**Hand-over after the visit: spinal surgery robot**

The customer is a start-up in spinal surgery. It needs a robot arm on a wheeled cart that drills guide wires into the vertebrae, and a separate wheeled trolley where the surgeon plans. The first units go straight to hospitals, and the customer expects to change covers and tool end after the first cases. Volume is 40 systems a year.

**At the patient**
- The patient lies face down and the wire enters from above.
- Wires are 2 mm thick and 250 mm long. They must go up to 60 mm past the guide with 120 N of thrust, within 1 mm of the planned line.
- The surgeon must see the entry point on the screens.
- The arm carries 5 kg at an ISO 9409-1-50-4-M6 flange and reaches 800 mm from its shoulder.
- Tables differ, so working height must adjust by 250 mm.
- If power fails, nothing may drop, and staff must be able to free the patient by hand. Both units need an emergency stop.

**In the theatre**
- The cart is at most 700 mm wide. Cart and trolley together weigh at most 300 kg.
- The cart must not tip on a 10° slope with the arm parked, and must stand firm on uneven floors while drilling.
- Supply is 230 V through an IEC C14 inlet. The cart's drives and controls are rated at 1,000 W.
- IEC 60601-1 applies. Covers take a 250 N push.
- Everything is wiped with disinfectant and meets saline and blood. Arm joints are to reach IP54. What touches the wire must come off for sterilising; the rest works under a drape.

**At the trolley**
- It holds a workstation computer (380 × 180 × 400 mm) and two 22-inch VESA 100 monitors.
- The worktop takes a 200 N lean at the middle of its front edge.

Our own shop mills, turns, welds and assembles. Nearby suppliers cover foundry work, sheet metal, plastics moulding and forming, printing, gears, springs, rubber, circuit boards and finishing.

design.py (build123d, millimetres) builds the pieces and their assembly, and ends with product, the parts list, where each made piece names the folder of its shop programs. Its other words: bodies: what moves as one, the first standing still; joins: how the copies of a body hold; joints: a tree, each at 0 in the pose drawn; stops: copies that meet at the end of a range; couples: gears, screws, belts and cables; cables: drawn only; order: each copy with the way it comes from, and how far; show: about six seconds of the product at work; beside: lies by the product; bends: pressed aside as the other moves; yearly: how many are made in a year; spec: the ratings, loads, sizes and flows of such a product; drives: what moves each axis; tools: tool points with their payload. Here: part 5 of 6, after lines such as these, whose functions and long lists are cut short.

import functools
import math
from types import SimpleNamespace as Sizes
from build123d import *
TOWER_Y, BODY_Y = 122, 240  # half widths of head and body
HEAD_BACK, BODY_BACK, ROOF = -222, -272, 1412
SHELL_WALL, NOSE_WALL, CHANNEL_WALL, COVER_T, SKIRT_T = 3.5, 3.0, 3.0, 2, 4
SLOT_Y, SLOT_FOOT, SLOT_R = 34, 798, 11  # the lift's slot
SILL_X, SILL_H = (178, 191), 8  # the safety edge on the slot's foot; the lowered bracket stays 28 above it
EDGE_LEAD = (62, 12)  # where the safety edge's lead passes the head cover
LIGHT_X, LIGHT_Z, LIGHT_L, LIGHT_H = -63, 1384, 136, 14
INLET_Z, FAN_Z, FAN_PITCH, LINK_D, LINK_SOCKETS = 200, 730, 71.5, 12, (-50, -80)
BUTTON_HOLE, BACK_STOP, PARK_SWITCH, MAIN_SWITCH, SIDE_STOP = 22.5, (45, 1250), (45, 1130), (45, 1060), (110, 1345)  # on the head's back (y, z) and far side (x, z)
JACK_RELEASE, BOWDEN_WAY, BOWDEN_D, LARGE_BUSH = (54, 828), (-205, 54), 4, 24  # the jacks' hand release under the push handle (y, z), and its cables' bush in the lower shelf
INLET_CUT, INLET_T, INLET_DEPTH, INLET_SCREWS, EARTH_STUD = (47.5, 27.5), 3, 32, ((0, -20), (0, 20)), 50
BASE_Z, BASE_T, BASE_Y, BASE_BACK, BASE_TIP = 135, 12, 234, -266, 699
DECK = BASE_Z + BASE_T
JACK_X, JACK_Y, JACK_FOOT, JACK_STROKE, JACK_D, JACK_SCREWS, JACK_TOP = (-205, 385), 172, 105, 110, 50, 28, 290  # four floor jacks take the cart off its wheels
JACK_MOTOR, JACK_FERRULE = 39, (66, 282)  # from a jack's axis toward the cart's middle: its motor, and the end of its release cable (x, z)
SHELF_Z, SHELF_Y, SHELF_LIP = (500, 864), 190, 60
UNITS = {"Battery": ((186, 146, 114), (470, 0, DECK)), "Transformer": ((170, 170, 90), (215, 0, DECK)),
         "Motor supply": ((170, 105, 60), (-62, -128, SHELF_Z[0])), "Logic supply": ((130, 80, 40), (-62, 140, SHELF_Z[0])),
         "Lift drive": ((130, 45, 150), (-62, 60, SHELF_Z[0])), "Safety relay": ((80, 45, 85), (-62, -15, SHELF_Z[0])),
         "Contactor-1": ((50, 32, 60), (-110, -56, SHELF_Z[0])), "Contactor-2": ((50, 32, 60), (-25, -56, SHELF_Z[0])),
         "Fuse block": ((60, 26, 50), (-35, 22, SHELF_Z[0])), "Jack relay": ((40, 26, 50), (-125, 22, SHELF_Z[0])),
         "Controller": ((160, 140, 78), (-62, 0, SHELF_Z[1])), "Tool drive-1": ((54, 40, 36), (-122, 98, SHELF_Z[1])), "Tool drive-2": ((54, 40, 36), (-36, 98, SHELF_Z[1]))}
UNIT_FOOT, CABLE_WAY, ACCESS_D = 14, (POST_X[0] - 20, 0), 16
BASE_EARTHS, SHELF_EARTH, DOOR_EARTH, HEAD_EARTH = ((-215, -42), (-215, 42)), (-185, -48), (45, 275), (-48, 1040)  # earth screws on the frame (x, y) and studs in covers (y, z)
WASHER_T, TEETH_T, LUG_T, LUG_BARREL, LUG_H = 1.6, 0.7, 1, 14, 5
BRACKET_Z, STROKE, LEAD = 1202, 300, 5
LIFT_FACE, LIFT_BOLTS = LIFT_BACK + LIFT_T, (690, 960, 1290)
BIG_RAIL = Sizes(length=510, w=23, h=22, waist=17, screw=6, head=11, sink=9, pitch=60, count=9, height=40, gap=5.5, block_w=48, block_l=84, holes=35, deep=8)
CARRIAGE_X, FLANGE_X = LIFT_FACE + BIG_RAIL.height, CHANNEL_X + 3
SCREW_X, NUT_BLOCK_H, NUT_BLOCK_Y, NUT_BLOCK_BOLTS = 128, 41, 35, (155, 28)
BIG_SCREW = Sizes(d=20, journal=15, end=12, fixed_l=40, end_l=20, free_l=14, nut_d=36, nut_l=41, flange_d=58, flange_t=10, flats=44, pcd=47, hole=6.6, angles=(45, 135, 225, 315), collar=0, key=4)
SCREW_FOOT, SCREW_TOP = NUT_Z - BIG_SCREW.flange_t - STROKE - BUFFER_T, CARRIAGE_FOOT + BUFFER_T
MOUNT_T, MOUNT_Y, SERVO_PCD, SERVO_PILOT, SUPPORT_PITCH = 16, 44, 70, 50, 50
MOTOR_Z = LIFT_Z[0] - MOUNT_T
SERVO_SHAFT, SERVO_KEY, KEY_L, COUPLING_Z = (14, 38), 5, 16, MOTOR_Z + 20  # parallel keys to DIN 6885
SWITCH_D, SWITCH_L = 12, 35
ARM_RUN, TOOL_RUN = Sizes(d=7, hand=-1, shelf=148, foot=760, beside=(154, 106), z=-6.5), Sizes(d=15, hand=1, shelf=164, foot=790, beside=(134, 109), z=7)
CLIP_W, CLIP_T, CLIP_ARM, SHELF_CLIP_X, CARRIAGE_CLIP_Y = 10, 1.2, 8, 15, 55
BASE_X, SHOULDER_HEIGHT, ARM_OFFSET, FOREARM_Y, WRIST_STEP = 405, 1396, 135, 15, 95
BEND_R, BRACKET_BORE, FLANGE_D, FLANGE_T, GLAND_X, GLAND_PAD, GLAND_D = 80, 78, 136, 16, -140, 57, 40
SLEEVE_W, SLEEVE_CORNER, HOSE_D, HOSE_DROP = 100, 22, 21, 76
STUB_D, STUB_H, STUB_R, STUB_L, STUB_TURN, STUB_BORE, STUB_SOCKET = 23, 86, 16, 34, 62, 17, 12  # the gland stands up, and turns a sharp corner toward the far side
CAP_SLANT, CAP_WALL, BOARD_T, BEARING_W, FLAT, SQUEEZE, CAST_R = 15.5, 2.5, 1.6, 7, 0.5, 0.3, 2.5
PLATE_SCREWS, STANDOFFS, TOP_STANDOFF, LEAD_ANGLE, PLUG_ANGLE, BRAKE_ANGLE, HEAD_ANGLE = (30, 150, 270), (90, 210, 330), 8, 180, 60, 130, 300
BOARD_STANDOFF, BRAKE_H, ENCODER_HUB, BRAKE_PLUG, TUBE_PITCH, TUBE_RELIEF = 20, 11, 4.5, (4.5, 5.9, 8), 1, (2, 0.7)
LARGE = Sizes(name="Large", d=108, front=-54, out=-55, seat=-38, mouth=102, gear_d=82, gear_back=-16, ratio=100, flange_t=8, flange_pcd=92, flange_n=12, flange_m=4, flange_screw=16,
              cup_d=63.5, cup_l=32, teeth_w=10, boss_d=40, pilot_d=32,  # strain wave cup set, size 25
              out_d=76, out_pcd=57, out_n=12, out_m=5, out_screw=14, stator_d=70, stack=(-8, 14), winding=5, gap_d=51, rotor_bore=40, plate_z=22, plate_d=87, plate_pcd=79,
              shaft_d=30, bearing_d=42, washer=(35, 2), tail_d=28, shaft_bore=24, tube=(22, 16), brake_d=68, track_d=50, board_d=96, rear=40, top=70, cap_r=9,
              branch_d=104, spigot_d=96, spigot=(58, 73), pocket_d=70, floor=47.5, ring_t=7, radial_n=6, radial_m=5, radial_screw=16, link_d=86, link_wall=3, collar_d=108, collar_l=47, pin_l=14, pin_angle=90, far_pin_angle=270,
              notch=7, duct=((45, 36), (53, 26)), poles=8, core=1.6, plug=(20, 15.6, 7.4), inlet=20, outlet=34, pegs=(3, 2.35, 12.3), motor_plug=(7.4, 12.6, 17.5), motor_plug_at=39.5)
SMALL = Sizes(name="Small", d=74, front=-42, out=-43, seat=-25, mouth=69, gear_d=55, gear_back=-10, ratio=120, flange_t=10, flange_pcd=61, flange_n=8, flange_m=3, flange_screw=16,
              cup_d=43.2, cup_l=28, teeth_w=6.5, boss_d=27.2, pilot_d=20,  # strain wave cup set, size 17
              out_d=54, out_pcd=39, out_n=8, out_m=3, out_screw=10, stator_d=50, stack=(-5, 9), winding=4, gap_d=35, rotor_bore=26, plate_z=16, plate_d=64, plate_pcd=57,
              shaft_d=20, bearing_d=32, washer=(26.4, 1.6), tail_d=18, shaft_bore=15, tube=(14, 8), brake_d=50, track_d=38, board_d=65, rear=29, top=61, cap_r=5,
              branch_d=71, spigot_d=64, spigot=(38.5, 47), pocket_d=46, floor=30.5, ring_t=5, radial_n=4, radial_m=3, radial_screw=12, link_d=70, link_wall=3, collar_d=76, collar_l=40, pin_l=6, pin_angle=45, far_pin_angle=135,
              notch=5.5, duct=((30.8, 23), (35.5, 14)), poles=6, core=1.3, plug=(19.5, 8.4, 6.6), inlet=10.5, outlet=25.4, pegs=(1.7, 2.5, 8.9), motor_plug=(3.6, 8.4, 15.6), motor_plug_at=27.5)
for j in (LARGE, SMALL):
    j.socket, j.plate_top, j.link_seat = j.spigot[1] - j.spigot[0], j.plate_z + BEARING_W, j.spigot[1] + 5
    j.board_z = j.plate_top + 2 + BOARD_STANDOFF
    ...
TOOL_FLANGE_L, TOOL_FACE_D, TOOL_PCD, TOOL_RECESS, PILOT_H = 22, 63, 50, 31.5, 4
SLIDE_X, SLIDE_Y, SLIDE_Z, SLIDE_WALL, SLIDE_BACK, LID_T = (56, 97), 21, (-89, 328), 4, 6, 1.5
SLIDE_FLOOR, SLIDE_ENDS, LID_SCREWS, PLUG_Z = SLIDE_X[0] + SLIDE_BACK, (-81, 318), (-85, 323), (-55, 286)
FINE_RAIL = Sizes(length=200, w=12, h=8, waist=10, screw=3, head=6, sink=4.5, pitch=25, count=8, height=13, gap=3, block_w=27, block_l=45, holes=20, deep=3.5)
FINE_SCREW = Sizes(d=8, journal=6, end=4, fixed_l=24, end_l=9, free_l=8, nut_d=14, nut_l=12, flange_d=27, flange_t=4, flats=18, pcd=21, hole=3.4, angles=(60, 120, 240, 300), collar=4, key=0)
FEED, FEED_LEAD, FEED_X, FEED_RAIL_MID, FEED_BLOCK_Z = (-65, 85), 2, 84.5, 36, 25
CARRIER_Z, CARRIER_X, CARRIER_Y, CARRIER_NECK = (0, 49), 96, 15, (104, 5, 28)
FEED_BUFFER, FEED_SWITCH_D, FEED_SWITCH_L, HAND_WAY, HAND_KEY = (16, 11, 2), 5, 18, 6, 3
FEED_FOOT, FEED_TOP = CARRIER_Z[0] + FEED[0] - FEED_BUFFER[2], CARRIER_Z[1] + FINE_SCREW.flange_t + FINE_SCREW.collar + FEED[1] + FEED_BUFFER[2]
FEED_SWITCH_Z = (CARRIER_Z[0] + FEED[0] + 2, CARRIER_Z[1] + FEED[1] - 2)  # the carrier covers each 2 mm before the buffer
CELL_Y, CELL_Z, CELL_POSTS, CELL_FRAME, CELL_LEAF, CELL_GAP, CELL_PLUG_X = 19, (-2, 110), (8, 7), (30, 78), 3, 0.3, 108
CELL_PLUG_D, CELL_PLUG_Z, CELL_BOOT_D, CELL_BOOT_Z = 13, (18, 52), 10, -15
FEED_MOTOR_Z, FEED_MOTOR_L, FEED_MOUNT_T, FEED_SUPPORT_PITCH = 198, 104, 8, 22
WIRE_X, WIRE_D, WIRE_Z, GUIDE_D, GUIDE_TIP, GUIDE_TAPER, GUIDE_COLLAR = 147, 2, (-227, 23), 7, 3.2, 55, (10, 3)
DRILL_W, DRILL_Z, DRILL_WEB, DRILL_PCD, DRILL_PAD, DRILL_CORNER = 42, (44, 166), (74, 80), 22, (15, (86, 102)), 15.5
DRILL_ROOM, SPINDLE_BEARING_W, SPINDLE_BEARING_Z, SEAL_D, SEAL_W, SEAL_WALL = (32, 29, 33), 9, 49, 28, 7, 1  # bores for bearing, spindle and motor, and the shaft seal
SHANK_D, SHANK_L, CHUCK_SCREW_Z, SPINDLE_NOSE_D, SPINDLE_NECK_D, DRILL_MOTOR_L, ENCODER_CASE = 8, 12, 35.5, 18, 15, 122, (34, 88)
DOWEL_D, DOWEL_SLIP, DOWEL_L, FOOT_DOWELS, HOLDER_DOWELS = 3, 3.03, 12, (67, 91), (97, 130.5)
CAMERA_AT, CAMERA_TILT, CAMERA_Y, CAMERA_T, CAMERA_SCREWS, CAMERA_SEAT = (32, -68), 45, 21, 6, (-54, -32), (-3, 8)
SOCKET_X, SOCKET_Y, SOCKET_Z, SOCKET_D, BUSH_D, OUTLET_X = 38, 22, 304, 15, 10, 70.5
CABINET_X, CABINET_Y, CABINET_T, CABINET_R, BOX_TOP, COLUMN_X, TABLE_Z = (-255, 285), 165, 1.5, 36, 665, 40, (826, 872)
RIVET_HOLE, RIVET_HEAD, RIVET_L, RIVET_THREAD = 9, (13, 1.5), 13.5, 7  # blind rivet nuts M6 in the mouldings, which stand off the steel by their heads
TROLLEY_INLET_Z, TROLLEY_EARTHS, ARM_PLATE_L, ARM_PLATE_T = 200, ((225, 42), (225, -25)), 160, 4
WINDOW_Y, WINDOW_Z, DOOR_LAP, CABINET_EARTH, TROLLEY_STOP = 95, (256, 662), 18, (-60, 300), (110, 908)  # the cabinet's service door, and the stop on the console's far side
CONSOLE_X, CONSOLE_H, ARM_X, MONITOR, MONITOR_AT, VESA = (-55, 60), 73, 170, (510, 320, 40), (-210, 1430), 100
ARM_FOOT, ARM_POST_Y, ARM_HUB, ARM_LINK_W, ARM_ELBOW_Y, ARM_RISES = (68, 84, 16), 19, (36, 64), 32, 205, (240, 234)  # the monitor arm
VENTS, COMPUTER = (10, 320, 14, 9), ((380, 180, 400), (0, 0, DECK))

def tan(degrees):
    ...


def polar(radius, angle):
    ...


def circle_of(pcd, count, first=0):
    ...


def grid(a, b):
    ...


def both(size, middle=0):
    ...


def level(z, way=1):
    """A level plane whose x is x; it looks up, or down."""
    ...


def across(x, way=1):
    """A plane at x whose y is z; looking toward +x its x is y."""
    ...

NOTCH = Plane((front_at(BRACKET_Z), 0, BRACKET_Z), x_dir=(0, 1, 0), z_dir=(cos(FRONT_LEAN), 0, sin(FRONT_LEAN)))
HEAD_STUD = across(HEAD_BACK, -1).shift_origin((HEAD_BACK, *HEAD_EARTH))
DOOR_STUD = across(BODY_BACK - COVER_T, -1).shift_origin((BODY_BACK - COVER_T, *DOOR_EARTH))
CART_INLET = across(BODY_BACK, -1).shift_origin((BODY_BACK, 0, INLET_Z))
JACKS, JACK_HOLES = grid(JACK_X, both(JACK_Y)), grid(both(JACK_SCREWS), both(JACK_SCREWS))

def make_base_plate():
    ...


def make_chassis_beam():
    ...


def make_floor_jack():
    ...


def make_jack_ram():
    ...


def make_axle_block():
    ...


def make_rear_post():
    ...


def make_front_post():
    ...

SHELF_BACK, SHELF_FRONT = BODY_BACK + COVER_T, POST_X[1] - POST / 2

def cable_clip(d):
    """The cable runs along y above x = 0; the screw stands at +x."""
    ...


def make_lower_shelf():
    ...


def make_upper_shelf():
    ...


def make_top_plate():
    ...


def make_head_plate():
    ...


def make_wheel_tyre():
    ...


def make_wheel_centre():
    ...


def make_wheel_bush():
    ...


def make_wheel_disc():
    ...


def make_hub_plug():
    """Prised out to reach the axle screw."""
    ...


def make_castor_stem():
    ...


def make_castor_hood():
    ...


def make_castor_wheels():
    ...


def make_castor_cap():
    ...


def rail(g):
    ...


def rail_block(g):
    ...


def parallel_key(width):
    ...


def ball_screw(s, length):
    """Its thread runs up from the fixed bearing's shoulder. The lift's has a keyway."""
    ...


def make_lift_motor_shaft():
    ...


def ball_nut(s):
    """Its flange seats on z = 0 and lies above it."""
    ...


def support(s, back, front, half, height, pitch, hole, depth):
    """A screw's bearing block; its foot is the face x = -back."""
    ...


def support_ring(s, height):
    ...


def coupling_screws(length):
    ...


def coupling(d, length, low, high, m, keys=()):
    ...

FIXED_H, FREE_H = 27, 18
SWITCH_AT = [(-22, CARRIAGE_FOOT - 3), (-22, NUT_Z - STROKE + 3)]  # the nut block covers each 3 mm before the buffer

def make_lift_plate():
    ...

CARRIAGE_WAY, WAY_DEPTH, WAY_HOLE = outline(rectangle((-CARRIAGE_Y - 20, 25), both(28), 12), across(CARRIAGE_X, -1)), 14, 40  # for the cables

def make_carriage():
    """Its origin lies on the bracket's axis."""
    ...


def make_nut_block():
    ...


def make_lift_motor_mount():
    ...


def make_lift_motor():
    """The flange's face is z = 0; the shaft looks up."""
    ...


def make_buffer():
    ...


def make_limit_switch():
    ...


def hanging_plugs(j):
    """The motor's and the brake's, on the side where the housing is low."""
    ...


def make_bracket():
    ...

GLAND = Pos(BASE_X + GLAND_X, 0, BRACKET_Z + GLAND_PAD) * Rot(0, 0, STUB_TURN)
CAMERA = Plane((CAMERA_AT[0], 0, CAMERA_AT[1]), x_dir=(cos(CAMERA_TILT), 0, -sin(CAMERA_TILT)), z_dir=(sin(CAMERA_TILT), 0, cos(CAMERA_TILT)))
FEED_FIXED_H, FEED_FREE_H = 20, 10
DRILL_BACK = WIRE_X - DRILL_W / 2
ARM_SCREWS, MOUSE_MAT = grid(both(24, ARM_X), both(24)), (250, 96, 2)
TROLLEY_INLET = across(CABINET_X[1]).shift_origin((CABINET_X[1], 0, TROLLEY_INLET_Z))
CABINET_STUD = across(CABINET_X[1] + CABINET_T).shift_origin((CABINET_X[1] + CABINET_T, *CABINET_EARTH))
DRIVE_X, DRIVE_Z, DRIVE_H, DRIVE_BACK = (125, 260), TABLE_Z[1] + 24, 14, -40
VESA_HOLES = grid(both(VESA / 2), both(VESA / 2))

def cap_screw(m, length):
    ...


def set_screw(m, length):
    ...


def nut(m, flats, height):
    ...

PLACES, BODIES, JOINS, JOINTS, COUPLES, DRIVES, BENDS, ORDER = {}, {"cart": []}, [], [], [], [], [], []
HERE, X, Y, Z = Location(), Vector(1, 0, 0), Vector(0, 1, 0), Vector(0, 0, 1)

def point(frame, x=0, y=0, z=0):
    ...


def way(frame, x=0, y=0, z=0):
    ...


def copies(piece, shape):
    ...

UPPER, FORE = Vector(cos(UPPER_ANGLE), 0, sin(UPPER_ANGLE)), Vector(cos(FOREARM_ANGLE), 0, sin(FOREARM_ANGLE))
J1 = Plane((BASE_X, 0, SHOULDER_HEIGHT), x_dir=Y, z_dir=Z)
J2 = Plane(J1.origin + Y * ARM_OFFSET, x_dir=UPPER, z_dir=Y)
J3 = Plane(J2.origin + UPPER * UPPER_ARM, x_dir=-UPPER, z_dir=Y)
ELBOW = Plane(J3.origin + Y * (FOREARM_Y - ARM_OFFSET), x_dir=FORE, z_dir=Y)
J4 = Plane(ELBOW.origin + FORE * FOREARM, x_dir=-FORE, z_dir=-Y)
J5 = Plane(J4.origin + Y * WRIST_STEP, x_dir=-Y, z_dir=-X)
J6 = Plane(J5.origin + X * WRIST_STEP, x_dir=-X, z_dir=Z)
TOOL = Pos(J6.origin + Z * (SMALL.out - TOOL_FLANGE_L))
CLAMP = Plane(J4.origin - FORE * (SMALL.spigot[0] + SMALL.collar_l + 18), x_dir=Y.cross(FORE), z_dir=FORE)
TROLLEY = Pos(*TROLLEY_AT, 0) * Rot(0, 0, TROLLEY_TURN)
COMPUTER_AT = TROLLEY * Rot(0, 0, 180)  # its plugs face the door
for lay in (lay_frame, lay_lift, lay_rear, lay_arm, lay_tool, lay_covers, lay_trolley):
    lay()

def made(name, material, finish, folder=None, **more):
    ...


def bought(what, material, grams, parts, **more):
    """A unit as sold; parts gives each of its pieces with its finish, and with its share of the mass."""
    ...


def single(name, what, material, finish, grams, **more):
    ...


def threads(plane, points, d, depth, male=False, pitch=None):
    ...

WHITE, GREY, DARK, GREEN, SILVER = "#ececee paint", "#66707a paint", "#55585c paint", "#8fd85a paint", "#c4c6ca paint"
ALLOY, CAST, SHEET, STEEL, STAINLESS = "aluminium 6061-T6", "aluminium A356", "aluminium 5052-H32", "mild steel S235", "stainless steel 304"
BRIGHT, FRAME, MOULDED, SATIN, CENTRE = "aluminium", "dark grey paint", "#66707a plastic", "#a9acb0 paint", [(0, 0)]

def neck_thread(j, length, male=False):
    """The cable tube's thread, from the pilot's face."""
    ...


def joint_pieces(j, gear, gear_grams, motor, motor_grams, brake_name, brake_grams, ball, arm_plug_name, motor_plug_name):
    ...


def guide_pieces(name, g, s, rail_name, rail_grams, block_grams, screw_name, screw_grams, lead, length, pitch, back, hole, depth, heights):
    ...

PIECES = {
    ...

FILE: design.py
    **made("Head cover", SHEET, WHITE), **made("Rear cover", SHEET, WHITE),
    **made("Rear door", SHEET, WHITE), **made("Cord hook", "PA12", DARK), **made("Push handle", "PA12", WHITE), **made("Right skirt", "ABS", GREY), **made("Left skirt", "ABS", GREY), **made("Wheel arch", "PA12", GREY),
    **made("Head panel", SHEET, "#5d666b paint"), **made("Shell block", "ABS", "white plastic"), **made("Skirt block", "ABS", "white plastic"), **made("Wheel disc", "PA12", WHITE),
    **bought("wheel 240 x 50, solid rubber tyre on an alloy centre, two ball bearings, bush for an M16 axle, 250 kg", "aluminium", 3000, {
        "Wheel tyre": ("black rubber", 0.5, {"material": "rubber"}), "Wheel centre": ("aluminium", 0.46), "Wheel bush": ("zinc steel", 0.04, {"material": "steel"})}),
    **bought("twin wheel castor 100 with brake, M12 stem, 100 kg", "PA6", 700, {"Castor stem": ("zinc steel", 0.2, {"material": "steel", "threads": threads(level(DECK), CENTRE, 12, BASE_T, True)}),
             "Castor hood": ("#70767c plastic", 0.3), "Castor wheels": ("#70767c plastic", 0.46), "Castor cap": ("white plastic", 0.02)}),
    **bought("electric floor jack, linear actuator 24 V 2 A with flange and rubber-faced foot, 1500 N, 6 mm/s, stroke 110, self-locking, with CAN driver, load and position sensors, and a sprung quick release by Bowden cable", "aluminium", 1500, {
        "Floor jack": ("aluminium", 0.7), "Jack ram": ("stainless steel", 0.3, {"material": "stainless steel"})}),
    **made("Shutter", SHEET, WHITE), **made("Shutter runner", "acetal (POM)", "white plastic"),
    **bought("spring roller cover, band 96 wide, draw 320, with foot plate and end bar", "aluminium", 220, {"Roller case": ("aluminium", 0.9), "Roller band": ("#ececee plastic", 0.1)}),
    **single("Sill edge", "safety edge 68 x 13 x 8, 24 V, with its lead", "rubber EPDM", "#e2e2e4 rubber", 8),
    **single("Safety edge", "safety edge, half ring 136 x 112 x 8, 24 V, with its lead", "rubber EPDM", "#55585c rubber", 25), **single("Hub plug", "hole plug 64, flat head 72, panel 3", "rubber EPDM", "#ececee rubber", 11),
    **{name: entry for run in (ARM_RUN, TOOL_RUN) for name, entry in single(f"Cable clip {run.d}", f"nylon P-clip for a {run.d} mm cable, screw M4", "PA6", "black plastic", 0.7).items()},
    **single("Battery", "DC back-up unit 48 V 5 Ah: sealed lead pack, 230 V charger, isolating relay with remote input, change-over switch at 46 V, cut-out at 42 V and 30 A fuse", "ABS", "black plastic", 7600), **single("Transformer", "medical isolating transformer 230 V 1200 VA with mains filter and thermal fuse", "steel", "black plastic", 10000),
    **single("Motor supply", "enclosed medical power supply 48 V 21 A 1000 W with remote on and off", "aluminium", "aluminium", 1500), **single("Logic supply", "enclosed medical converter from 48 V to 24 V 10 A 240 W", "aluminium", "aluminium", 600),
    **single("Lift drive", "servo drive 48 V 12 A, 30 A peak, with brake output, braking resistor and safe torque off", "aluminium", "dark grey plastic", 700),
    **single("Safety relay", "two-channel safety relay 24 V with monitored reset, three make contacts of 6 A", "PA6", "yellow plastic", 300),
    **single("Contactor", "DC contactor 48 V 60 A, coil 24 V, with mirror contact", "PA6", "black plastic", 200),
    **single("Fuse block", "covered fuse block with blade fuses 58 V of 20, 15 and 10 A, and through terminals", "PA6", "black plastic", 120),
    **single("Jack relay", "power relay 24 V 16 A on a screw socket", "PA6", "dark grey plastic", 70),
    **single("Controller", "fanless box computer 24 V 60 W with CAN, Ethernet and digital inputs and outputs", "aluminium", "black", 1900),
    **single("Tool drive", "servo drive 48 V 5 A, 15 A peak, with CAN, brake output and safe torque off", "aluminium", "dark grey plastic", 130),
    **single("Light strip", "LED light bar 24 V 1 W, green", "acrylic", "#9be060 plastic", 8), **single("Mains inlet", "IEC 60320 C14 inlet 250 V 10 A with switch and fuse, screw flange", "PA6", "black plastic", 30),
    **single("Stop button", "emergency stop button 22 mm, two break contacts", "PA6", "red plastic", 50, threads=threads(level(0), CENTRE, 22, 12, True, 1)),
    **single("Main switch", "key switch for a 22 mm hole, on and off, two make contacts", "PA6", "black plastic", 60, threads=threads(level(0), CENTRE, 22, 12, True, 1)),
    **single("Jack release", "turn-and-pull knob 22 mm with guard collar, and splitter for four Bowden cables", "PA6", "yellow plastic", 70, threads=threads(level(0), CENTRE, 22, 12, True, 1)),
    **single("Park switch", "key switch for a 22 mm hole, up and down, sprung to its middle", "PA6", "black plastic", 60, threads=threads(level(0), CENTRE, 22, 12, True, 1)),
    **single("Link socket", "circular connector M12 A, 8 pins, panel, 30 V, 2 A", "brass", "nickel", 15, threads=threads(level(0), CENTRE, LINK_D, 14, True, 1)),
    **single("Stop button nut", "panel nut M22 x 1", "brass", "nickel", 5, threads=threads(level(4), CENTRE, 22, 4, False, 1)),
    **single("Fan", "fan 80 x 25, 12 V 2 W, with tapped inserts", "PA6", "black plastic", 85, threads=threads(level(25), grid(both(FAN_PITCH / 2), both(FAN_PITCH / 2)), 4, 25)),
    **made("Lift plate", ALLOY, BRIGHT), **made("Carriage", ALLOY, BRIGHT), **made("Nut block", ALLOY, BRIGHT), **made("Lift motor mount", ALLOY, BRIGHT),
    **guide_pieces("Lift", BIG_RAIL, BIG_SCREW, "profile rail and carriages 25, 510 long, 26.5 kN", 1640, 510, "ball screw and nut 20 x 5, thread 376 long, 15.2 kN", 1350, LEAD, SCREW_TOP - SCREW_FOOT, SUPPORT_PITCH, SCREW_X - LIFT_FACE, 6, 13, (FIXED_H, FREE_H)),
    **bought("servo motor 48 V 400 W, 1.27 N m, with 24 V brake and absolute encoder", "aluminium", 1700, {"Lift motor": ("black", 0.96), "Lift motor shaft": ("bright steel", 0.04, {"material": "steel"})}),
    **{name: entry for width in (SERVO_KEY, BIG_SCREW.key) for name, entry in single(f"Key {width}x{KEY_L}", f"parallel key DIN6885 A {width} x {width} x {KEY_L}", "steel C45", "bright steel", width**2 / 8).items()},
    **single("Lift coupling", "jaw coupling 32 x 42, 12 N m, keyed bores 14 and 12 with set screws; its jaws still drive if the spider fails", "aluminium", "aluminium", 70, threads=threads(across(16), coupling_screws(42), 5, 9)), **single("Buffer", "buffer ring 32 x 21 x 12", "rubber NBR", "black rubber", 5),
    **single("Limit switch", "inductive limit switch M12 x 1, flush, 4 mm on any metal, 24 V", "brass", "nickel", 22, threads=threads(level(0), CENTRE, SWITCH_D, SWITCH_L, True, 1)),
    **made("Bracket", CAST, DARK), **single("Hose gland", "swivel elbow conduit gland M25 x 1.5, 90 degrees, long neck, for a 21 mm hose", "brass", "nickel", 190, threads=threads(level(0), CENTRE, 25, 10, True, 1.5)),
    **joint_pieces(LARGE, "strain wave reducer, cup set 25 with large bore on a crossed roller bearing, 100 to 1, 67 N m rated, 108 on average, 157 at peak, 284 for a moment", 1150, "frameless torque motor 70 x 22, bore 40, 48 V, 1.5 N m at 9.8 A", 410,
                   "spring-applied hollow brake 1.5 N m, 24 V, its disc floating on a splined hub", 240, "ball bearing 6806, 30 x 42 x 7", "Micro-Fit 3.0 right-angle header and plug, 8 poles, 8.5 A each", "Micro-Fit 3.0 upright header and plug, 6 poles, 8.5 A each"),

    **joint_pieces(SMALL, "strain wave reducer, cup set 17 with large bore on a crossed roller bearing, 120 to 1, 24 N m rated, 39 on average, 54 at peak, 86 for a moment", 450, "frameless torque motor 50 x 14, bore 26, 48 V, 0.42 N m at 4.4 A", 150,
                   "spring-applied hollow brake 0.6 N m, 24 V, its disc floating on a splined hub", 130, "ball bearing 6804, 20 x 32 x 7", "Nano-Fit right-angle header and plug, 6 poles, 6.5 A each", "Nano-Fit upright header and plug, 3 poles, 8 A each"),
    **single("Brake plug", "JST PH upright header and plug, 2 poles, 2 A", "PA6", "white plastic", 0.3),
    **single("Encoder head", "two-track magnetic encoder read head, 3.3 V", "PA6", "black plastic", 1),
    **{name: entry for length in (TOP_STANDOFF, BOARD_STANDOFF) for name, entry in single(f"Standoff M3x{length}", f"male-female hexagon standoff M3 x {length} + 6", "brass", "brass", 0.3 + length / 5,
                                                                                                        threads=threads(level(0), CENTRE, 3, 6, True) + threads(level(length), CENTRE, 3, 6.5)).items()},
    **made("Shoulder collar", ALLOY, GREEN, "large_collar"), **made("Elbow collar", ALLOY, SILVER, "large_collar"), **made("Wrist collar", ALLOY, BRIGHT), **made("Upper arm tube", ALLOY, BRIGHT), **made("Forearm tube", ALLOY, BRIGHT),
    **made("Arm sleeve", "PA12", GREEN), **made("Elbow", CAST, DARK), **made("Hose clamp", "PA12", SILVER), **made("Tool flange", ALLOY, BRIGHT, threads=neck_thread(SMALL, TOOL_FLANGE_L - 2)),
    **{name: entry for kind, d in (("Diamond pin", 6), ("Small diamond pin", DOWEL_D)) for name, entry in single(kind, f"diamond locating pin {d} x {DOWEL_L}, hardened and ground, shank m6", "stainless steel", "stainless steel", d**2 / 16).items()},
    **made("Tool adapter", ALLOY, BRIGHT), **made("Camera plate", ALLOY, BRIGHT), **made("Slide body", ALLOY, BRIGHT), **made("Slide lid", SHEET, BRIGHT), **made("Carrier", ALLOY, BRIGHT), **made("Feed motor mount", ALLOY, BRIGHT),
    **made("Drill body", ALLOY, BRIGHT), **made("Drill cover", SHEET, BRIGHT), **made("Bearing cover", ALLOY, BRIGHT), **made("Spindle", "stainless steel 303", "stainless steel"), **made("Slide foot", ALLOY, BRIGHT),
    **made("Sleeve holder", STAINLESS, "stainless steel"), **made("Guide tube", "stainless steel 420", "stainless steel"), **made("Socket plate", SHEET, BRIGHT),
    **single("Camera", "industrial camera 29 x 29 with 8 mm lens, 12 V 3 W", "aluminium", "black", 130, threads=threads(level(-CAMERA_T), grid(CAMERA_SCREWS, [0]), 3, 5)),
    **guide_pieces("Feed", FINE_RAIL, FINE_SCREW, "profile rail and carriage mini 12, long, 200 long, 3.72 kN", 130, 54, "ball screw and nut 8 x 2, thread 211 long, 1.3 kN", 110, FEED_LEAD, FEED_TOP - FEED_FOOT, FEED_SUPPORT_PITCH, FEED_X - SLIDE_FLOOR, 3, 8, (FEED_FIXED_H, FEED_FREE_H)),
    **bought("brushless servo motor 48 V 40 W, 0.06 N m, with brake, multi-turn absolute encoder and a second shaft end", "steel", 210, {"Feed motor": ("black", 0.94, {"threads": threads(level(0, -1), grid([0], both(9)), 3, 5)}), "Feed motor shaft": ("bright steel", 0.06)}),
    **single("Feed coupling", "beam coupling 12 x 18 with set screws, bores 4 and 4", "aluminium", "aluminium", 5, threads=threads(across(6), coupling_screws(18), 3, 4)),
    **bought("brushless motor 48 V 100 W with planetary gearbox 10 to 1 and encoder, 1 N m", "steel", 480, {
        "Drill motor": ("stainless steel", 0.975, {"threads": threads(level(0, -1), circle_of(DRILL_PCD, 4, 45), 3, 5)}), "Drill motor shaft": ("bright steel", 0.015), "Drill motor plug": ("black plastic", 0.01)}),
    **bought("stainless ball bearing 6002-2RS, 15 x 32 x 9, sealed on both sides", "stainless steel", 30, {"Spindle bearing outer ring": ("bright steel", 0.6), "Spindle bearing inner ring": ("bright steel", 0.4)}),
    **single("Spindle seal", f"shaft seal {SPINDLE_NOSE_D} x {SEAL_D} x {SEAL_W}, type AS, stainless spring", "rubber FKM", "black rubber", 4),
    **bought("Z-type load cell 500 N, push and pull, with overload stops and a digital amplifier, 5 V", "aluminium", 170, {"Load cell": ("aluminium", 0.94), "Load cell plug": ("black plastic", 0.06)}),
    **single("Feed buffer", "buffer ring 16 x 11 x 2", "rubber NBR", "black rubber", 0.3), **single("Slot seal", "self-adhesive slit lip seal 204 x 36 x 0.8", "silicone", "#c9cbce rubber", 7),
    **single("Feed switch", "inductive limit switch M5 x 0.5, flush, 1.5 mm on any metal, 24 V", "stainless steel", "stainless steel", 3, threads=threads(level(FEED_SWITCH_L), CENTRE, FEED_SWITCH_D, FEED_SWITCH_L, True, 0.5)),
    "Switch nut": {"bought": "ISO4035 M5x0.5"}, "Small dowel": {"bought": f"ISO2338 {DOWEL_D}x{DOWEL_L}"}, "Lead gland": {"bought": "GLAND M12", "finish": "nickel"},
    **bought("keyless surgical wire chuck with three spring jaws and an 8 mm shank with a flat", "stainless steel", 70, {
        "Chuck": ("stainless steel", 0.985), "Chuck jaws": ("stainless steel", 0.015, {"flexible": True})}),
    **single("Guide wire", "Kirschner guide wire 2 x 250, trocar point", "stainless steel", "stainless steel", 6),
    **single("Thumb screw", "knurled thumb screw DIN 464 M5 x 16", "stainless steel", "blackened steel", 17, threads=threads(level(0), CENTRE, 5, 16, True)),
    **single("Short thumb screw", "knurled thumb screw DIN 464 M5 x 10", "stainless steel", "blackened steel", 16, threads=threads(level(0), CENTRE, 5, 10, True)),
    **single("Drape knob", "knurled thumb screw DIN 464 M6 x 12", "stainless steel", "blackened steel", 29, threads=threads(level(0), CENTRE, 6, 12, True)),  # the drape's tab is clamped under it
    **single("Tool plug", "push-pull connector size 2B, 12 poles of 7 A, keyed, socket and plug", "brass", "nickel", 45, threads=threads(level(8), CENTRE, SOCKET_D, 10, True, 1)),
    **single("Tool plug nut", "panel nut M15 x 1", "brass", "nickel", 2, threads=threads(level(3), CENTRE, SOCKET_D, 3, False, 1)),
    **single("Panel nut", "panel nut M12 x 1", "brass", "nickel", 3, threads=threads(level(4), CENTRE, 12, 4, False, 1)),
    **single("Small cable bush", "cable bush 10 x 8.4 x 6", "PA6", "black plastic", 0.2), **single("Large cable bush", "cable bush 24 x 19 x 5.5", "PA6", "black plastic", 1.2),
    **single("Earth lug", "bare ring terminal 2.5 mm2, M6", "copper", "nickel", 1.5), **single("Toothed lock washer", "toothed lock washer M6, DIN 6797 A", "spring steel", "zinc steel", 0.3),
    "Earth stud nut": {"bought": "ISO4032 M6"}, "Lock nut": {"bought": "ISO10511 M3"}, "Washer": {"bought": "ISO7089 M6"}, "Insert M5": {"bought": "INSERT M5x10"}, "Insert M8": {"bought": "INSERT M8x14"}, "Clinch nut": {"bought": "CLINCH M4"},
    **single("Hand way plug", f"hole plug {HAND_WAY}", "rubber EPDM", "#8a8d92 rubber", 0.2), **single("Hole plug", "hole plug 14", "PA6", "#8a8d92 plastic", 1),
    **made("Trolley base", STEEL, WHITE), **made("Cabinet side", "steel DC01", WHITE), **made("Cabinet top", "steel DC01", WHITE), **made("Cabinet front", "steel DC01", WHITE),
    **made("Cabinet back", "steel DC01", WHITE), **made("Cabinet door", "steel DC01", WHITE), **made("Worktop bearer", STEEL, WHITE), **made("Arm plate", STEEL, WHITE), **made("Cabinet flange", STEEL, WHITE),
    **made("Worktop", "HDPE", MOULDED), **made("Right sweep", "HDPE", MOULDED), **made("Left sweep", "HDPE", MOULDED), **made("Apron", "HDPE", MOULDED), **made("Corner cone", "PA12", GREY), **made("Console", "PA12", WHITE),
    **single("Rivet nut", "blind rivet nut M6, flat head, sheet 0.5-3, steel", "zinc steel", "zinc steel", 3.4, threads=threads(level(RIVET_THREAD - RIVET_L), CENTRE, 6, RIVET_THREAD)),
    **single("Computer", "workstation computer 230 V 300 W", "steel", "black", 9000), **single("Disc drive", "slim disc drive 5 V", "steel", "black plastic", 180),
    **bought("twin monitor arm with torque hinges for swing, elbow, pan and tilt, end stops and built-in leads, VESA 100, 6 kg a side", "aluminium", 4200, {
        "Arm foot": (SATIN, 0.14, {"threads": threads(level(-ARM_FOOT[2], -1), [(x - ARM_X, y) for x, y in ARM_SCREWS], 6, ARM_FOOT[2] - 2)}),
        "Lower arm link": (SATIN, 0.17), "Upper arm link": (SATIN, 0.2), "Pan knuckle": (SATIN, 0.025), "Tilt plate": ("black paint", 0.035)}),
    **bought("monitor 22 inch, 230 V 30 W, VESA 100", "ABS", 3400, {"Monitor": ("black plastic", 0.7, {"threads": threads(level(0, -1), VESA_HOLES, 4, 9)}), "Screen": ("#cfd3d8 plastic", 0.3, {"material": "glass"})}),
    **single("Keyboard", "washable wireless keyboard", "ABS", "black plastic", 400), **single("Mouse", "wireless mouse", "ABS", "black plastic", 90),
    **single("Mouse mat", "washable mouse mat {} x {} x {}".format(*MOUSE_MAT), "silicone", "#3a3d40 rubber", 55),
    **{name: {"bought": f"{standard} {name.rpartition(' ')[2]}", "finish": "stainless steel"} for name in PLACES for kind, standard in (("Screw", "ISO4762"), ("Button screw", "ISO7380"), ("Sunk screw", "ISO10642"), ("Set screw", "ISO4026")) if name.startswith(kind + " M")},
    **{name: {"bought": f"ISO4762 {name.rpartition(' ')[2]}", "finish": "blackened steel"} for name in PLACES if name.startswith("Gear screw")},  # class 12.9: the reducers' flanges hold by friction
}

# ---- Cables
CABLES = []


def cable(d, finish, *stops):
    """A cable through (body, corner) stops, with bends of three diameters' radius or as much as its legs allow."""
    bodies, corners = [s[0] for s in stops], [Vector(s[1]) for s in stops]
    legs = [b - a for a, b in zip(corners, corners[1:])]
    turns = [tan(a.get_angle(b) / 2) for a, b in zip(legs, legs[1:])]
    wants = [0, *(3.05 * d * t for t in turns), 0]
    through = [(bodies[0], corners[0], legs[0])]
    for k, here in enumerate(corners[1:-1], 1):
        reach = wants[k] * min(1, *(legs[n].length / (wants[n] + wants[n + 1] + 1e-6) for n in (k - 1, k)))
        for spot, leg in ((here - legs[k - 1].normalized() * reach, legs[k - 1]), (here + legs[k].normalized() * reach, legs[k])):
            through += [(bodies[k], spot, leg)] if (spot - through[-1][1]).length > 1 else []
    through = [*through[: -1 if (corners[-1] - through[-1][1]).length < 1 else None], (bodies[-1], corners[-1], legs[-1])]
    CABLES.append({"d": d, "finish": finish, "through": [[body, [round(v, 2) for v in spot], [round(v, 3) for v in leg.normalized()]] for body, spot, leg in through]})


def bundle(cores, *stops, heads=None):
    """Loose cores side by side along one way; each is (place in the bundle, diameter, finish). heads: the points of the cart that each comes from."""
    bodies, corners = [s[0] for s in stops], [Vector(s[1]) for s in stops]
    legs = [(b - a).normalized() for a, b in zip(corners, corners[1:])]
    for (place, d, finish), head in zip(cores, heads or [()] * len(cores)):
        spots = [Plane(corners[0], z_dir=legs[0]).from_local_coords(place)]
        for here, leg, after in zip(corners[1:], legs, legs[1:] + legs[-1:]):
            spots.append(spots[-1] + leg * ((here - spots[-1]).dot(leg + after) / leg.dot(leg + after)))
        cable(d, finish, *fixed(*head), *zip(bodies[bool(head):], spots[bool(head):]))


def loop(d, finish, *stops):
    """A free-hanging cable through (body, point) stops; the first and the last give its direction too."""
    points = [Vector(s[1]) for s in stops]
    ways = [Vector(s[2]) if len(s) > 2 else (points[k + 1] - points[k]).normalized() + (points[k] - points[k - 1]).normalized() for k, s in enumerate(stops)]
    CABLES.append({"d": d, "finish": finish, "through": [[s[0], [round(v, 2) for v in p], [round(v, 3) for v in w.normalized()]] for s, p, w in zip(stops, points, ways)]})


def run(body, frame, *points):
    return [(body, point(frame, *p)) for p in points]


def fixed(*points):
    return run("cart", HERE, *points)


def terminal(name, y, rise, size=None, at=None, row=0):
    """From a unit's terminal straight up."""
    (length, _, height), (x, middle, z) = UNITS.get(name, (size, at))
    return [(x - length / 2 + 16 + 5 * row, middle + y, z + height + up) for up in (0, rise)]


def link(d, finish, first, second, *between):
    cable(d, finish, *fixed(*first, *between, *second[::-1]))


def pair(shift, first, second):
    """A red and a black lead side by side."""
    for way, finish in ((1, RED), (-1, BLACK)):
        link(1.5, finish, *([Vector(p) + Vector(shift) * way for p in end] for end in (first, second)))


def riser(slot, low, high):
    """Through the shelves' cable way, each cable in its own place: ten round its rim, and three in its middle."""
    x, y = polar(16, 36 * slot) if slot < 10 else polar(6, 120 * slot)
    return [(CABLE_WAY[0] + x, CABLE_WAY[1] + y, z) for z in (low, high)]


def to_plug(j, plane, body):
    """Up the cable tube and over into the plug that faces it."""
    z = j.board_z + BOARD_T + j.plug[2] / 2
    return run(body, plane, (0, 0, z), (*polar(j.inlet, PLUG_ANGLE), z))


def to_branch(j, plane, body):
    """From the board's other plug down past the brake and out through the branch."""
    z, (a, b) = j.board_z + BOARD_T + j.plug[2] / 2, j.duct
    return run(body, plane, (j.outlet, 0, z), (a[0], 0, z), (a[0], 0, a[1]), (b[0], 0, b[1]), (b[0], 0, 0))


BLACK, RED, ORANGE, BLUE, PALE, EARTH = "black rubber", "red plastic", "orange plastic", "blue plastic", "#c9cbce plastic", "green plastic"
INLET_X, LOW, MID, HIGH, BUTTON_BACK, LINK_BACK = BODY_BACK + INLET_DEPTH, 330, 700, 975, 42, 14
TOOL_LEAD, STRAND, DRIVE_TOP = 6, 2.6, SHELF_Z[1] + UNITS["Tool drive-1"][0][2]
HOSE_OUT = 60  # the hose's slack hangs on the arm's far side, clear of the shoulder's cap
# Each camera's lead hangs in a bight across the wrist
CAMERA_LEADS = [(-1, [(-126, -87, -2), (-106, -49, 5), (-132, 5, -3), (-118, 60, 1), (-81, 58, 14), (-47, -15, -17)]),
                (1, [(-108, -91, -2), (-95, -72, -9), (-100, -44, -8), (-128, 66, 5), (-73, 80, -7), (-46, 27, -19)])]


def arm_cores(j):
    """The CAN pair, and the cores that share 48 V and its return."""
    places = [(0, 0), *circle_of(2.31 * j.core if j.poles > 6 else 2 * j.core, j.poles - 1)]
    return [(place, j.core, BLUE if k < 2 else (RED, BLACK)[k % 2]) for k, place in enumerate(places)]


def bond(stud, thickness, lug, *between):
    """An earth wire from a cover's stud to a lug on the frame."""
    cable(3, EARTH, *run("cart", stud, (0, LUG_BARREL, -thickness - TEETH_T - LUG_H), (0, LUG_BARREL, -40)), *between, *run("cart", lug, (LUG_BARREL, 0, 28), (LUG_BARREL, 0, TEETH_T + LUG_H)))


def wire_earth(face, thickness, lug):
    """From an inlet to the stud beside it, and to the lug on the base plate."""
    back = -INLET_DEPTH
    cable(3, EARTH, *run("cart", face, (19, 8, back), (19, 8, back - 20), (EARTH_STUD, LUG_BARREL, back - 20), (EARTH_STUD, LUG_BARREL, -thickness - TEETH_T - LUG_H)))
    cable(3, EARTH, *run("cart", face, (12, 0, back), (12, 0, back - 14), (12, -25, back - 14)), *run("cart", lug, (LUG_BARREL, 0, 28), (LUG_BARREL, 0, TEETH_T + LUG_H)))


def wire_power():
    link(6, BLACK, [(INLET_X, 6, INLET_Z), (INLET_X + 30, 6, INLET_Z), (INLET_X + 30, 6, 270)], terminal("Transformer", 6, 33))
    wire_earth(CART_INLET, COVER_T, Pos(*BASE_EARTHS[0], DECK))
    bond(DOOR_STUD, COVER_T, Pos(*BASE_EARTHS[1], DECK), *fixed((-100, 42, 289), (-100, 42, DECK + 28)))  # with slack to take the door off
    bond(HEAD_STUD, COVER_T, Pos(*SHELF_EARTH, SHELF_Z[1]))
    link(6, BLACK, terminal("Transformer", -22, 93), terminal("Motor supply", -20, 60), *riser(8, LOW, 620), (-150, -50, 620))
    link(8, ORANGE, terminal("Battery", -50, 26), terminal("Motor supply", 40, 95), *riser(7, 287, 655), (-180, -55, 655))
    link(5, ORANGE, terminal("Motor supply", 0, 30), terminal("Logic supply", 0, 50), (-155, -95, 590), (-155, 110, 590))
    link(8, ORANGE, terminal("Motor supply", 20, 45), terminal("Contactor-1", -6, 45, row=-1), (-112, -90, 605))
    link(8, ORANGE, terminal("Contactor-1", -6, 30, row=1), terminal("Contactor-2", -6, 30, row=-1))
    link(8, ORANGE, terminal("Contactor-2", -6, 55, row=1), terminal("Fuse block", -5, 65, row=1))
    link(6, ORANGE, terminal("Fuse block", 5, 135, row=1), terminal("Lift drive", -14, 35))
    link(5, ORANGE, terminal("Fuse block", -5, 200, row=-1), terminal("Tool drive-1", -12, HIGH + 15 - DRIVE_TOP), (-170, -35, 750), *riser(8, 750, HIGH + 15))
    link(5, ORANGE, terminal("Tool drive-1", -6, 20, row=1), terminal("Tool drive-2", -6, 20, row=-1))
    link(5, ORANGE, terminal("Logic supply", -20, 190), terminal("Controller", 18, 20), (-140, 40, 730), *riser(2, 730, 962))
    link(7, ORANGE, [(SCREW_X - 40, 0, MOTOR_Z - 96), (62, 0, MOTOR_Z - 96), (62, 0, MID)], terminal("Lift drive", -5, 50))
    link(5, BLACK, terminal("Transformer", 22, 43), terminal("Battery", 50, 19))
    link(4, ORANGE, terminal("Logic supply", 20, 160), terminal("Safety relay", 6, 115))
    link(4, ORANGE, terminal("Logic supply", 10, 135, row=-1), terminal("Jack relay", 6, 125, row=-1), (-140, 100, 675))


def wire_jacks():
    pod, low, (rear, front), (ferrule, height) = JACK_TOP - 96, DECK + 25, JACK_X, JACK_FERRULE
    for s in (-1, 1):
        link(4, ORANGE, *([(x, s * JACK_Y, pod), (x, s * JACK_Y, low), (x, s * 130, low)] for x in (front - JACK_MOTOR - 5, rear + JACK_MOTOR + 5)))
    link(4, ORANGE, *([(rear + JACK_MOTOR + 3, y, z) for z in (JACK_TOP, 350)] for y in both(JACK_Y)))
    link(4, ORANGE, [(rear + JACK_MOTOR + 13, JACK_Y, z) for z in (JACK_TOP, 375)], terminal("Jack relay", -5, 80, row=-1), (rear + JACK_MOTOR + 13, 20, 375), *riser(1, 375, 630))
    (y, z), half = JACK_RELEASE, BOWDEN_D / 2 + 0.1
    for (x, side_y), (u, v) in zip(JACKS, grid(both(half), both(half))):
        turn, fan, end = -90 + 15 * u, 450 + 5 * u, x - math.copysign(ferrule, x)
        link(BOWDEN_D, PALE, [(BODY_BACK + BUTTON_BACK, y + v, z + u), (BOWDEN_WAY[0] + u, y + v, z + u), (BOWDEN_WAY[0] + u, y + v, fan)], [(end, side_y, height), (turn, side_y, height)], (turn, y + v, fan), (turn, side_y, fan))


def wire_signals():
    link(4, BLUE, terminal("Lift drive", 14, 100), terminal("Controller", 0, 23), (-150, 0, 750), *riser(0, 750, 965))
    link(4, BLUE, terminal("Safety relay", -7, 185, row=-1), terminal("Controller", -9, 23), *riser(11, 770, 965))
    for name, y in (("Contactor-1", -15), ("Contactor-2", -9)):
        link(3, BLUE, terminal("Safety relay", y, 15, row=1), terminal(name, 8, 40))
    link(3, BLUE, terminal("Safety relay", 15, 12, row=1), terminal("Jack relay", -5, 47, row=1))
    link(3, BLUE, terminal("Lift drive", -9, 15, row=1), terminal("Fuse block", 0, 115))
    link(3, BLUE, terminal("Lift drive", -9, 15, row=-1), terminal("Jack relay", 6, 115, row=1))
    link(3, BLUE, terminal("Controller", 43, 15, row=1), terminal("Tool drive-1", 3, 57))
    link(3, BLUE, terminal("Tool drive-1", 3, 12, row=1), terminal("Tool drive-2", 3, 12, row=-1))
    back, far = HEAD_BACK + BUTTON_BACK, TOWER_Y - BUTTON_BACK
    (stop_y, stop_z), (side_x, side_z), (park_y, park_z), (main_y, main_z) = BACK_STOP, SIDE_STOP, PARK_SWITCH, MAIN_SWITCH
    link(4, BLUE, [(side_x, y, side_z) for y in (far, stop_y + 5)], [(x, stop_y + 5, stop_z) for x in (back, back + 40)], (back + 40, stop_y + 5, side_z))
    link(4, BLUE, [(x, stop_y - 5, stop_z) for x in (back, back + 15)], terminal("Safety relay", 0, 145, row=-1), (back + 15, 0, stop_z), *riser(12, stop_z, 730))
    link(3, BLUE, [(x, main_y - 5, main_z) for x in (back, back + 10)], terminal("Battery", -38, 44), (back + 10, -12, main_z), *riser(9, main_z - 40, 305))
    link(3, BLUE, [(x, main_y + 5, main_z) for x in (back, back + 10)], terminal("Motor supply", -35, 130), (back + 10, 25, HIGH - 30), *riser(10, HIGH - 30, 690), (-150, -45, 690))
    link(3, BLUE, [(x, park_y, park_z) for x in (back, back + 22)], terminal("Jack relay", 0, 250), (back + 22, 20, 1005), *riser(1, 1005, 800))
    sill = (SILL_X[0] + 1.5, SLOT_Y - 2, SLOT_FOOT + SILL_H - 2.5)
    link(3, BLUE, [sill, (sill[0], 63, sill[2])], terminal("Lift drive", 18, 25), (sill[0], 63, 620), (30, 63, 620), (30, 63, 675))
    tail, (trolley, foot) = BODY_BACK + LINK_BACK, (-u for u in LINK_SOCKETS)
    link(5, BLUE, [(tail, trolley, INLET_Z + 3), (tail + 18, trolley, INLET_Z + 3), (tail + 18, trolley, 400)], terminal("Controller", 27, 33), *riser(4, 400, HIGH))
    link(3, BLUE, *([(x, y, INLET_Z - 3) for x in (tail, tail + 12)] for y in (trolley, foot)))
    link(4, BLUE, [(tail, foot, INLET_Z + 3), (tail + 28, foot, INLET_Z + 3), (tail + 28, foot, 420)], terminal("Safety relay", 14, 25, row=-1), *riser(3, 420, 610), (-190, 45, 610))
    pair((0, 1.2, 0), [(BODY_BACK + 25, 0, FAN_Z), *((CABLE_WAY[0] - 16, y, z) for y, z in ((0, FAN_Z), (0, 875), (-27, 920), (-27, 955)))], terminal("Controller", -27, 13))
    for k, (y, z) in enumerate(SWITCH_AT):
        link(3, BLUE, [(LIFT_FACE - SWITCH_L, y, z), (52 + 7 * k, y, z), (52 + 7 * k, y, MID + 20 + 8 * k)], terminal("Lift drive", 3 + 5 * k, 70 + 8 * k))
    for s in (-1, 1):
        pair((1.2, 0, 0), [(LIGHT_X, s * TOWER_Y, LIGHT_Z), (LIGHT_X, s * 100, LIGHT_Z), (LIGHT_X, s * 100, 1010)], terminal("Controller", s * 35, 68))
    link(3, BLUE, [point(NOTCH, *EDGE_LEAD, z) for z in (-3, -13)], terminal("Controller", -52, 130), *((x, EDGE_LEAD[0], z) for x, z in ((205, 1285), (150, 1340), (-100, 1340))))


def wire_trolley():
    def lead(d, finish, y, rise, *points):
        """From the computer to those points of the trolley."""
        cable(d, finish, *run("cart", COMPUTER_AT, *terminal("Computer", -y, rise, *COMPUTER)), *run("cart", TROLLEY, *points))

    top, fan, tail, (cart, network) = COMPUTER[1][2] + COMPUTER[0][2], CABINET_X[1] - CABINET_T - 25, CABINET_X[1] - LINK_BACK, LINK_SOCKETS
    wire_earth(TROLLEY * TROLLEY_INLET.location, CABINET_T, TROLLEY * Pos(*TROLLEY_EARTHS[0], DECK))
    bond(TROLLEY * CABINET_STUD.location, CABINET_T, TROLLEY * Pos(*TROLLEY_EARTHS[1], DECK), *run("cart", TROLLEY, (246, -140, 314), (246, -140, DECK + 28)))  # with slack to take the door off
    lead(7, BLACK, 0, 50, (220, 0, top + 50), (220, 0, TROLLEY_INLET_Z), (CABINET_X[1] - INLET_DEPTH, 0, TROLLEY_INLET_Z))
    lead(3, BLACK, 30, 100, (fan - 25, 30, top + 100), (fan - 25, 0, FAN_Z), (fan, 0, FAN_Z))
    lead(3, BLACK, -24, 75, (ARM_X + 12, -12, 680), (ARM_X + 6, 0, 780), (ARM_X + 6, 0, DRIVE_Z), (ARM_X + 6, DRIVE_BACK, DRIVE_Z))
    for s in (-1, 1):
        lead(7, BLACK, 12 * s, 75, (ARM_X, 4.5 * s, 760), (ARM_X, 4.5 * s, TABLE_Z[1] + CONSOLE_H))
    for y, terminal_y in ((cart, -40), (network, -55)):
        lead(5, BLUE, terminal_y, 30, (215, y, top + 30), (215, y, TROLLEY_INLET_Z - 2), (tail, y, TROLLEY_INLET_Z - 2))
    x, z = TROLLEY_STOP
    cable(3, BLUE, *run("cart", TROLLEY, (x, CABINET_Y - BUTTON_BACK, z), (x, 80, z), (ARM_X - 6, 55, DRIVE_Z), (ARM_X - 6, 0, DRIVE_Z), (ARM_X - 6, 0, 800), (ARM_X - 20, -30, 740),
                        (230, cart, 700), (230, cart, TROLLEY_INLET_Z + 3), (tail, cart, TROLLEY_INLET_Z + 3)))


def lift_loop(r, x, z):
    """Down from x, z to its clip on the shelf, off the shelf's edge into a hanging loop, and through its clip in the carriage."""
    rise, drop = r.d / 2 + CLIP_T, SHELF_FRONT + 30
    shelf, way = SHELF_Z[1] + rise, CARRIAGE_X + WAY_DEPTH - rise
    still = fixed((x, r.shelf, z), (x, r.shelf, shelf), (drop, r.shelf, shelf), (drop, r.shelf, r.foot), (*r.beside, r.foot))
    return still + run("carriage", Pos(0, 0, BRACKET_Z + r.z), (*r.beside, 0), (way, CARRIAGE_CLIP_Y + 15, 0), (way, -5, 0), (FLANGE_X + 20, -5, 0))


def wire_arm():
    bend = [(BASE_X - BEND_R * 0.6, 0, BRACKET_Z), (BASE_X, 0, BRACKET_Z + BEND_R * 0.6)]
    start = fixed(*terminal("Fuse block", 5, 265, row=-1), (-150, 45, 815), (CABLE_WAY[0], 45, 815), *riser(3, 815, HIGH - 20))
    bundle(arm_cores(LARGE), *start, *lift_loop(ARM_RUN, -90, HIGH - 20), *run("carriage", HERE, *bend), *to_plug(LARGE, J1, "shoulder"))
    bundle(arm_cores(LARGE), *to_branch(LARGE, J1, "shoulder"), *to_plug(LARGE, J2, "upper arm"))
    bundle(arm_cores(LARGE), *to_branch(LARGE, J2, "upper arm"), *to_branch(LARGE, J3, "upper arm")[::-1])
    bundle(arm_cores(SMALL), *to_plug(LARGE, J3, "upper arm")[::-1], *run("forearm", ELBOW, (0, 0, 0)), *to_branch(SMALL, J4, "forearm")[::-1])
    bundle(arm_cores(SMALL), *to_plug(SMALL, J4, "forearm")[::-1], *to_branch(SMALL, J5, "wrist 1")[::-1])
    bundle(arm_cores(SMALL), *to_plug(SMALL, J5, "wrist 1")[::-1], *to_branch(SMALL, J6, "wrist 2")[::-1])
    for j, plane, body in ((LARGE, J1, "shoulder"), (LARGE, J2, "upper arm"), (LARGE, J3, "upper arm"), (SMALL, J4, "forearm"), (SMALL, J5, "wrist 1"), (SMALL, J6, "wrist 2")):
        coil, plug, stop = (j.gap_d + j.stator_d) / 4 - 0.5, j.motor_plug_at, plane.location * hanging_plugs(j)[1]
        for y in (-2.5, 0, 2.5):  # these leads and the brake's are drawn without the slack that lets the board be lifted
            cable(j.core, ORANGE, *run(body, plane.location * Rot(0, 0, LEAD_ANGLE), (coil, y, j.stack[1] + j.winding), (coil, y, j.plate_z + 1), (plug, y, j.plate_top - 0.5), (plug, y, j.board_z - j.motor_plug[2])))
        cable(2, BLUE, *run(body, stop, (0, 0, j.brake_top - j.board_z), (0, 0, -BRAKE_PLUG[2])))

def wire_hose():
    def tool(x, y, z, *direction):
        return "tool", point(TOOL, x, y, z), *direction

    hose, half, mouth = CLAMP.location * Pos(HOSE_DROP, 0, 0), TOOL_LEAD / 2, (STUB_L - STUB_SOCKET, 0, STUB_H)
    x, (low, high) = terminal("Controller", 0, 0)[0][0], both(half, HIGH)
    heads = [terminal("Tool drive-1", 12, low - DRIVE_TOP, row=0.8), [*terminal("Tool drive-2", 12, low - DRIVE_TOP), (x + half, UNITS["Tool drive-2"][1][1] + 12, low)],
             *(terminal("Controller", 52, 33 + half, row=row) for row in both(half / 5))]
    bundle([(place, TOOL_LEAD, BLACK) for place in grid(both(half), both(half))], *fixed((x, 130, HIGH)), *lift_loop(TOOL_RUN, x, HIGH), ("carriage", (BASE_X + GLAND_X, 0, BRACKET_Z + TOOL_RUN.z)),
           *run("carriage", GLAND, (0, 0, STUB_H), mouth), heads=heads)
    # The hose is gripped by the gland and bonded into the clamp; the tool's four leads run through it
    beside = J2.origin + Y * (LARGE.top + HOSE_OUT)
    loop(HOSE_D, PALE, *(("carriage", point(GLAND, u, 0, STUB_H), way(GLAND, x=1)) for u in (mouth[0], STUB_L + 6)), ("shoulder", J2.origin + (-100, 58, -38)), ("shoulder", beside + (-36, 12, -14)), ("upper arm", beside + UPPER * 110, UPPER),
         ("upper arm", beside + UPPER * 260, UPPER), ("upper arm", J3.origin + (-12, 152, -94)), ("upper arm", J3.origin + (78, 176, -186)), ("forearm", ELBOW.origin + (104, 244, -234)), ("forearm", ELBOW.origin + (86, 50, -206)),
         ("forearm", point(hose), FORE), ("forearm", point(hose, z=42), FORE))
    for s, bight in CAMERA_LEADS:
        back = TOOL * CAMERA.location * Pos(-74, s * CAMERA_Y, -CAMERA_T - 14.5)
        loop(TOOL_LEAD, BLACK, ("forearm", point(hose, -half, half * s, 42), FORE), ("forearm", point(hose, -half, half * s, 90), FORE), *(tool(*p) for p in bight), ("tool", point(back), CAMERA.x_dir))
    for s, rise in ((-1, [tool(20, -48, 14), tool(SOCKET_X - 1, -SOCKET_Y - 5, 60)]), (1, [tool(26, -38, 2), tool(47, -8, 20), tool(45, SOCKET_Y - 6, 60)])):
        loop(TOOL_LEAD, BLACK, ("forearm", point(hose, half, half * s, 42), FORE), ("forearm", point(hose, half, half * s, 150), FORE), tool(-54, -76 + 7 * s, -62 - 4 * s, X + Y * 0.4),
             tool(-14 + 3 * s, -58 + 5 * s, -26 - 6 * s), *rise, tool(SOCKET_X, s * SOCKET_Y, 130, Z), tool(SOCKET_X, s * SOCKET_Y, SOCKET_Z - 58, Z))


def wire_tool():
    # Behind each socket the cores lie loose in two strands, power and signals: the near one's go to the drill's lead, the far one's to the feed motor
    over, hole, top, plug = SOCKET_Z + 26, SOCKET_Z + 6, SLIDE_Z[1] + 22, DRILL_WEB[1] + DRILL_MOTOR_L + 16
    for s, x, z in ((-1, OUTLET_X, top), (1, FEED_X - 8, FEED_MOTOR_Z + FEED_MOTOR_L)):
        y = s * STRAND / 2
        bundle([((u, 0), STRAND, BLACK) for u in both(STRAND / 2)], *run("tool", TOOL, (SOCKET_X, s * SOCKET_Y, SOCKET_Z + 8), (SOCKET_X, s * SOCKET_Y, over), (SOCKET_X, y, over), (SOCKET_X, y, hole), (x, y, hole), (x, y, z)))
    for k, z in enumerate(FEED_SWITCH_Z):
        end, x, wall = CARRIER_Y + 1 + FEED_SWITCH_L, SLIDE_X[0] + 4 + 3.5 * k, SLIDE_Y + 1.6
        tail, peak = (SOCKET_X - 3.5 * k, SOCKET_Y + 4), over + 3.5 * k
        cable(3, PALE, *run("tool", TOOL, (FEED_X, end, z), (FEED_X, end + 9, z), (FEED_X, end + 9, z + 16), (x, wall, z + 50), (x, wall, peak), (*tail, peak), (*tail, SOCKET_Z + 8)))  # three cores
    loop(5, PALE, ("tool", point(TOOL, OUTLET_X, 0, top), Z), ("tool", point(TOOL, OUTLET_X, -24, top + 20), -Y), ("tool", point(TOOL, OUTLET_X + 4, -72, 318)), ("drill", point(TOOL, WIRE_X - 20, -70, 262)),
         ("drill", point(TOOL, WIRE_X + 2, -24, plug + 26)), ("drill", point(TOOL, WIRE_X, 0, plug), -Z))  # bowed to the near side, to reach the end of the feed
    cell, back, far = CELL_PLUG_X, DRILL_BACK - 5, CELL_Y + 3
    cable(3, PALE, *run("drill", TOOL, (cell, 9, CELL_BOOT_Z), (cell, far, CELL_BOOT_Z), (back, far, 40), (back, far, 115), (back, 0, 145), (back, 0, plug - 8), (WIRE_X - 6.5, 0, plug - 8)))


for wire in (wire_power, wire_jacks, wire_signals, wire_trolley, wire_arm, wire_hose, wire_tool):
    wire()

if __name__ == "__main__":
    assembly = Compound(children=[
        *copies("Base plate", make_base_plate()),  # Base plate
        *copies("Axle block", make_axle_block()),  # Axle block
        *copies("Chassis beam", make_chassis_beam()),  # Chassis beam
        *copies("Floor jack", make_floor_jack()),  # Floor jack
        *copies("Jack ram", make_jack_ram()),  # Jack ram
        *copies("Screw M6x16", cap_screw(6, 16)),  # Screw M6x16
        *copies("Rear post", make_rear_post()),  # Rear post
        *copies("Front post", make_front_post()),  # Front post
        *copies("Lower shelf", make_lower_shelf()),  # Lower shelf
        *copies("Upper shelf", make_upper_shelf()),  # Upper shelf
        *copies("Top plate", make_top_plate()),  # Top plate
        *copies("Head plate", make_head_plate()),  # Head plate
        *copies("Cable clip 7", cable_clip(ARM_RUN.d)),  # Cable clip 7
        *copies("Screw M4x8", cap_screw(4, 8)),  # Screw M4x8
        *copies("Cable clip 15", cable_clip(TOOL_RUN.d)),  # Cable clip 15
        *copies("Castor stem", make_castor_stem()),  # Castor stem
        *copies("Castor hood", make_castor_hood()),  # Castor hood
        *copies("Castor wheels", make_castor_wheels()),  # Castor wheels
        *copies("Castor cap", make_castor_cap()),  # Castor cap
        *copies("Wheel bush", make_wheel_bush()),  # Wheel bush
        *copies("Wheel centre", make_wheel_centre()),  # Wheel centre
        *copies("Wheel tyre", make_wheel_tyre()),  # Wheel tyre
        *copies("Wheel disc", make_wheel_disc()),  # Wheel disc
        *copies("Hub plug", make_hub_plug()),  # Hub plug
        *copies("Screw M16x70", cap_screw(16, 70)),  # Screw M16x70
        *copies("Lift plate", make_lift_plate()),  # Lift plate
        *copies("Lift rail", rail(BIG_RAIL)),  # Lift rail
        *copies("Screw M6x25", cap_screw(6, 25)),  # Screw M6x25
        *copies("Lift rail block", rail_block(BIG_RAIL)),  # Lift rail block
        *copies("Lift ball screw", ball_screw(BIG_SCREW, SCREW_TOP - SCREW_FOOT)),  # Lift ball screw
        *copies("Lift ball nut", ball_nut(BIG_SCREW)),  # Lift ball nut
        *copies("Lift fixed bearing", support(BIG_SCREW, SCREW_X - LIFT_FACE, 15, 35, FIXED_H, SUPPORT_PITCH, 6, 13)),  # Lift fixed bearing
        *copies("Lift fixed bearing ring", support_ring(BIG_SCREW, FIXED_H)),  # Lift fixed bearing ring
        *copies("Lift free bearing", support(BIG_SCREW, SCREW_X - LIFT_FACE, 15, 35, FREE_H, SUPPORT_PITCH, 6, 13)),  # Lift free bearing
        *copies("Lift free bearing ring", support_ring(BIG_SCREW, FREE_H)),  # Lift free bearing ring
        *copies("Buffer", make_buffer()),  # Buffer
        *copies("Lift coupling", coupling(32, 42, SERVO_SHAFT[0], BIG_SCREW.end, 5, (SERVO_KEY, BIG_SCREW.key))),  # Lift coupling
        *copies("Set screw M5x10", set_screw(5, 10)),  # Set screw M5x10
        *copies("Nut block", make_nut_block()),  # Nut block
        *copies("Screw M6x20", cap_screw(6, 20)),  # Screw M6x20
        *copies("Screw M6x30", cap_screw(6, 30)),  # Screw M6x30
        *copies("Lift motor", make_lift_motor()),  # Lift motor
        *copies("Lift motor shaft", make_lift_motor_shaft()),  # Lift motor shaft
        *copies("Key 5x16", parallel_key(SERVO_KEY)),  # Key 5x16
        *copies("Key 4x16", parallel_key(BIG_SCREW.key)),  # Key 4x16
        *copies("Lift motor mount", make_lift_motor_mount()),  # Lift motor mount
        *copies("Screw M5x20", cap_screw(5, 20)),  # Screw M5x20
        *copies("Screw M8x30", cap_screw(8, 30)),  # Screw M8x30
        *copies("Limit switch", make_limit_switch()),  # Limit switch
        *copies("Panel nut", nut(12, 15, 4)),  # Panel nut
        *copies("Carriage", make_carriage()),  # Carriage
        *copies("Screw M8x60", cap_screw(8, 60)),  # Screw M8x60
        *copies("Bracket", make_bracket()),  # Bracket
        *copies("Screw M8x40", cap_screw(8, 40)),  # Screw M8x40
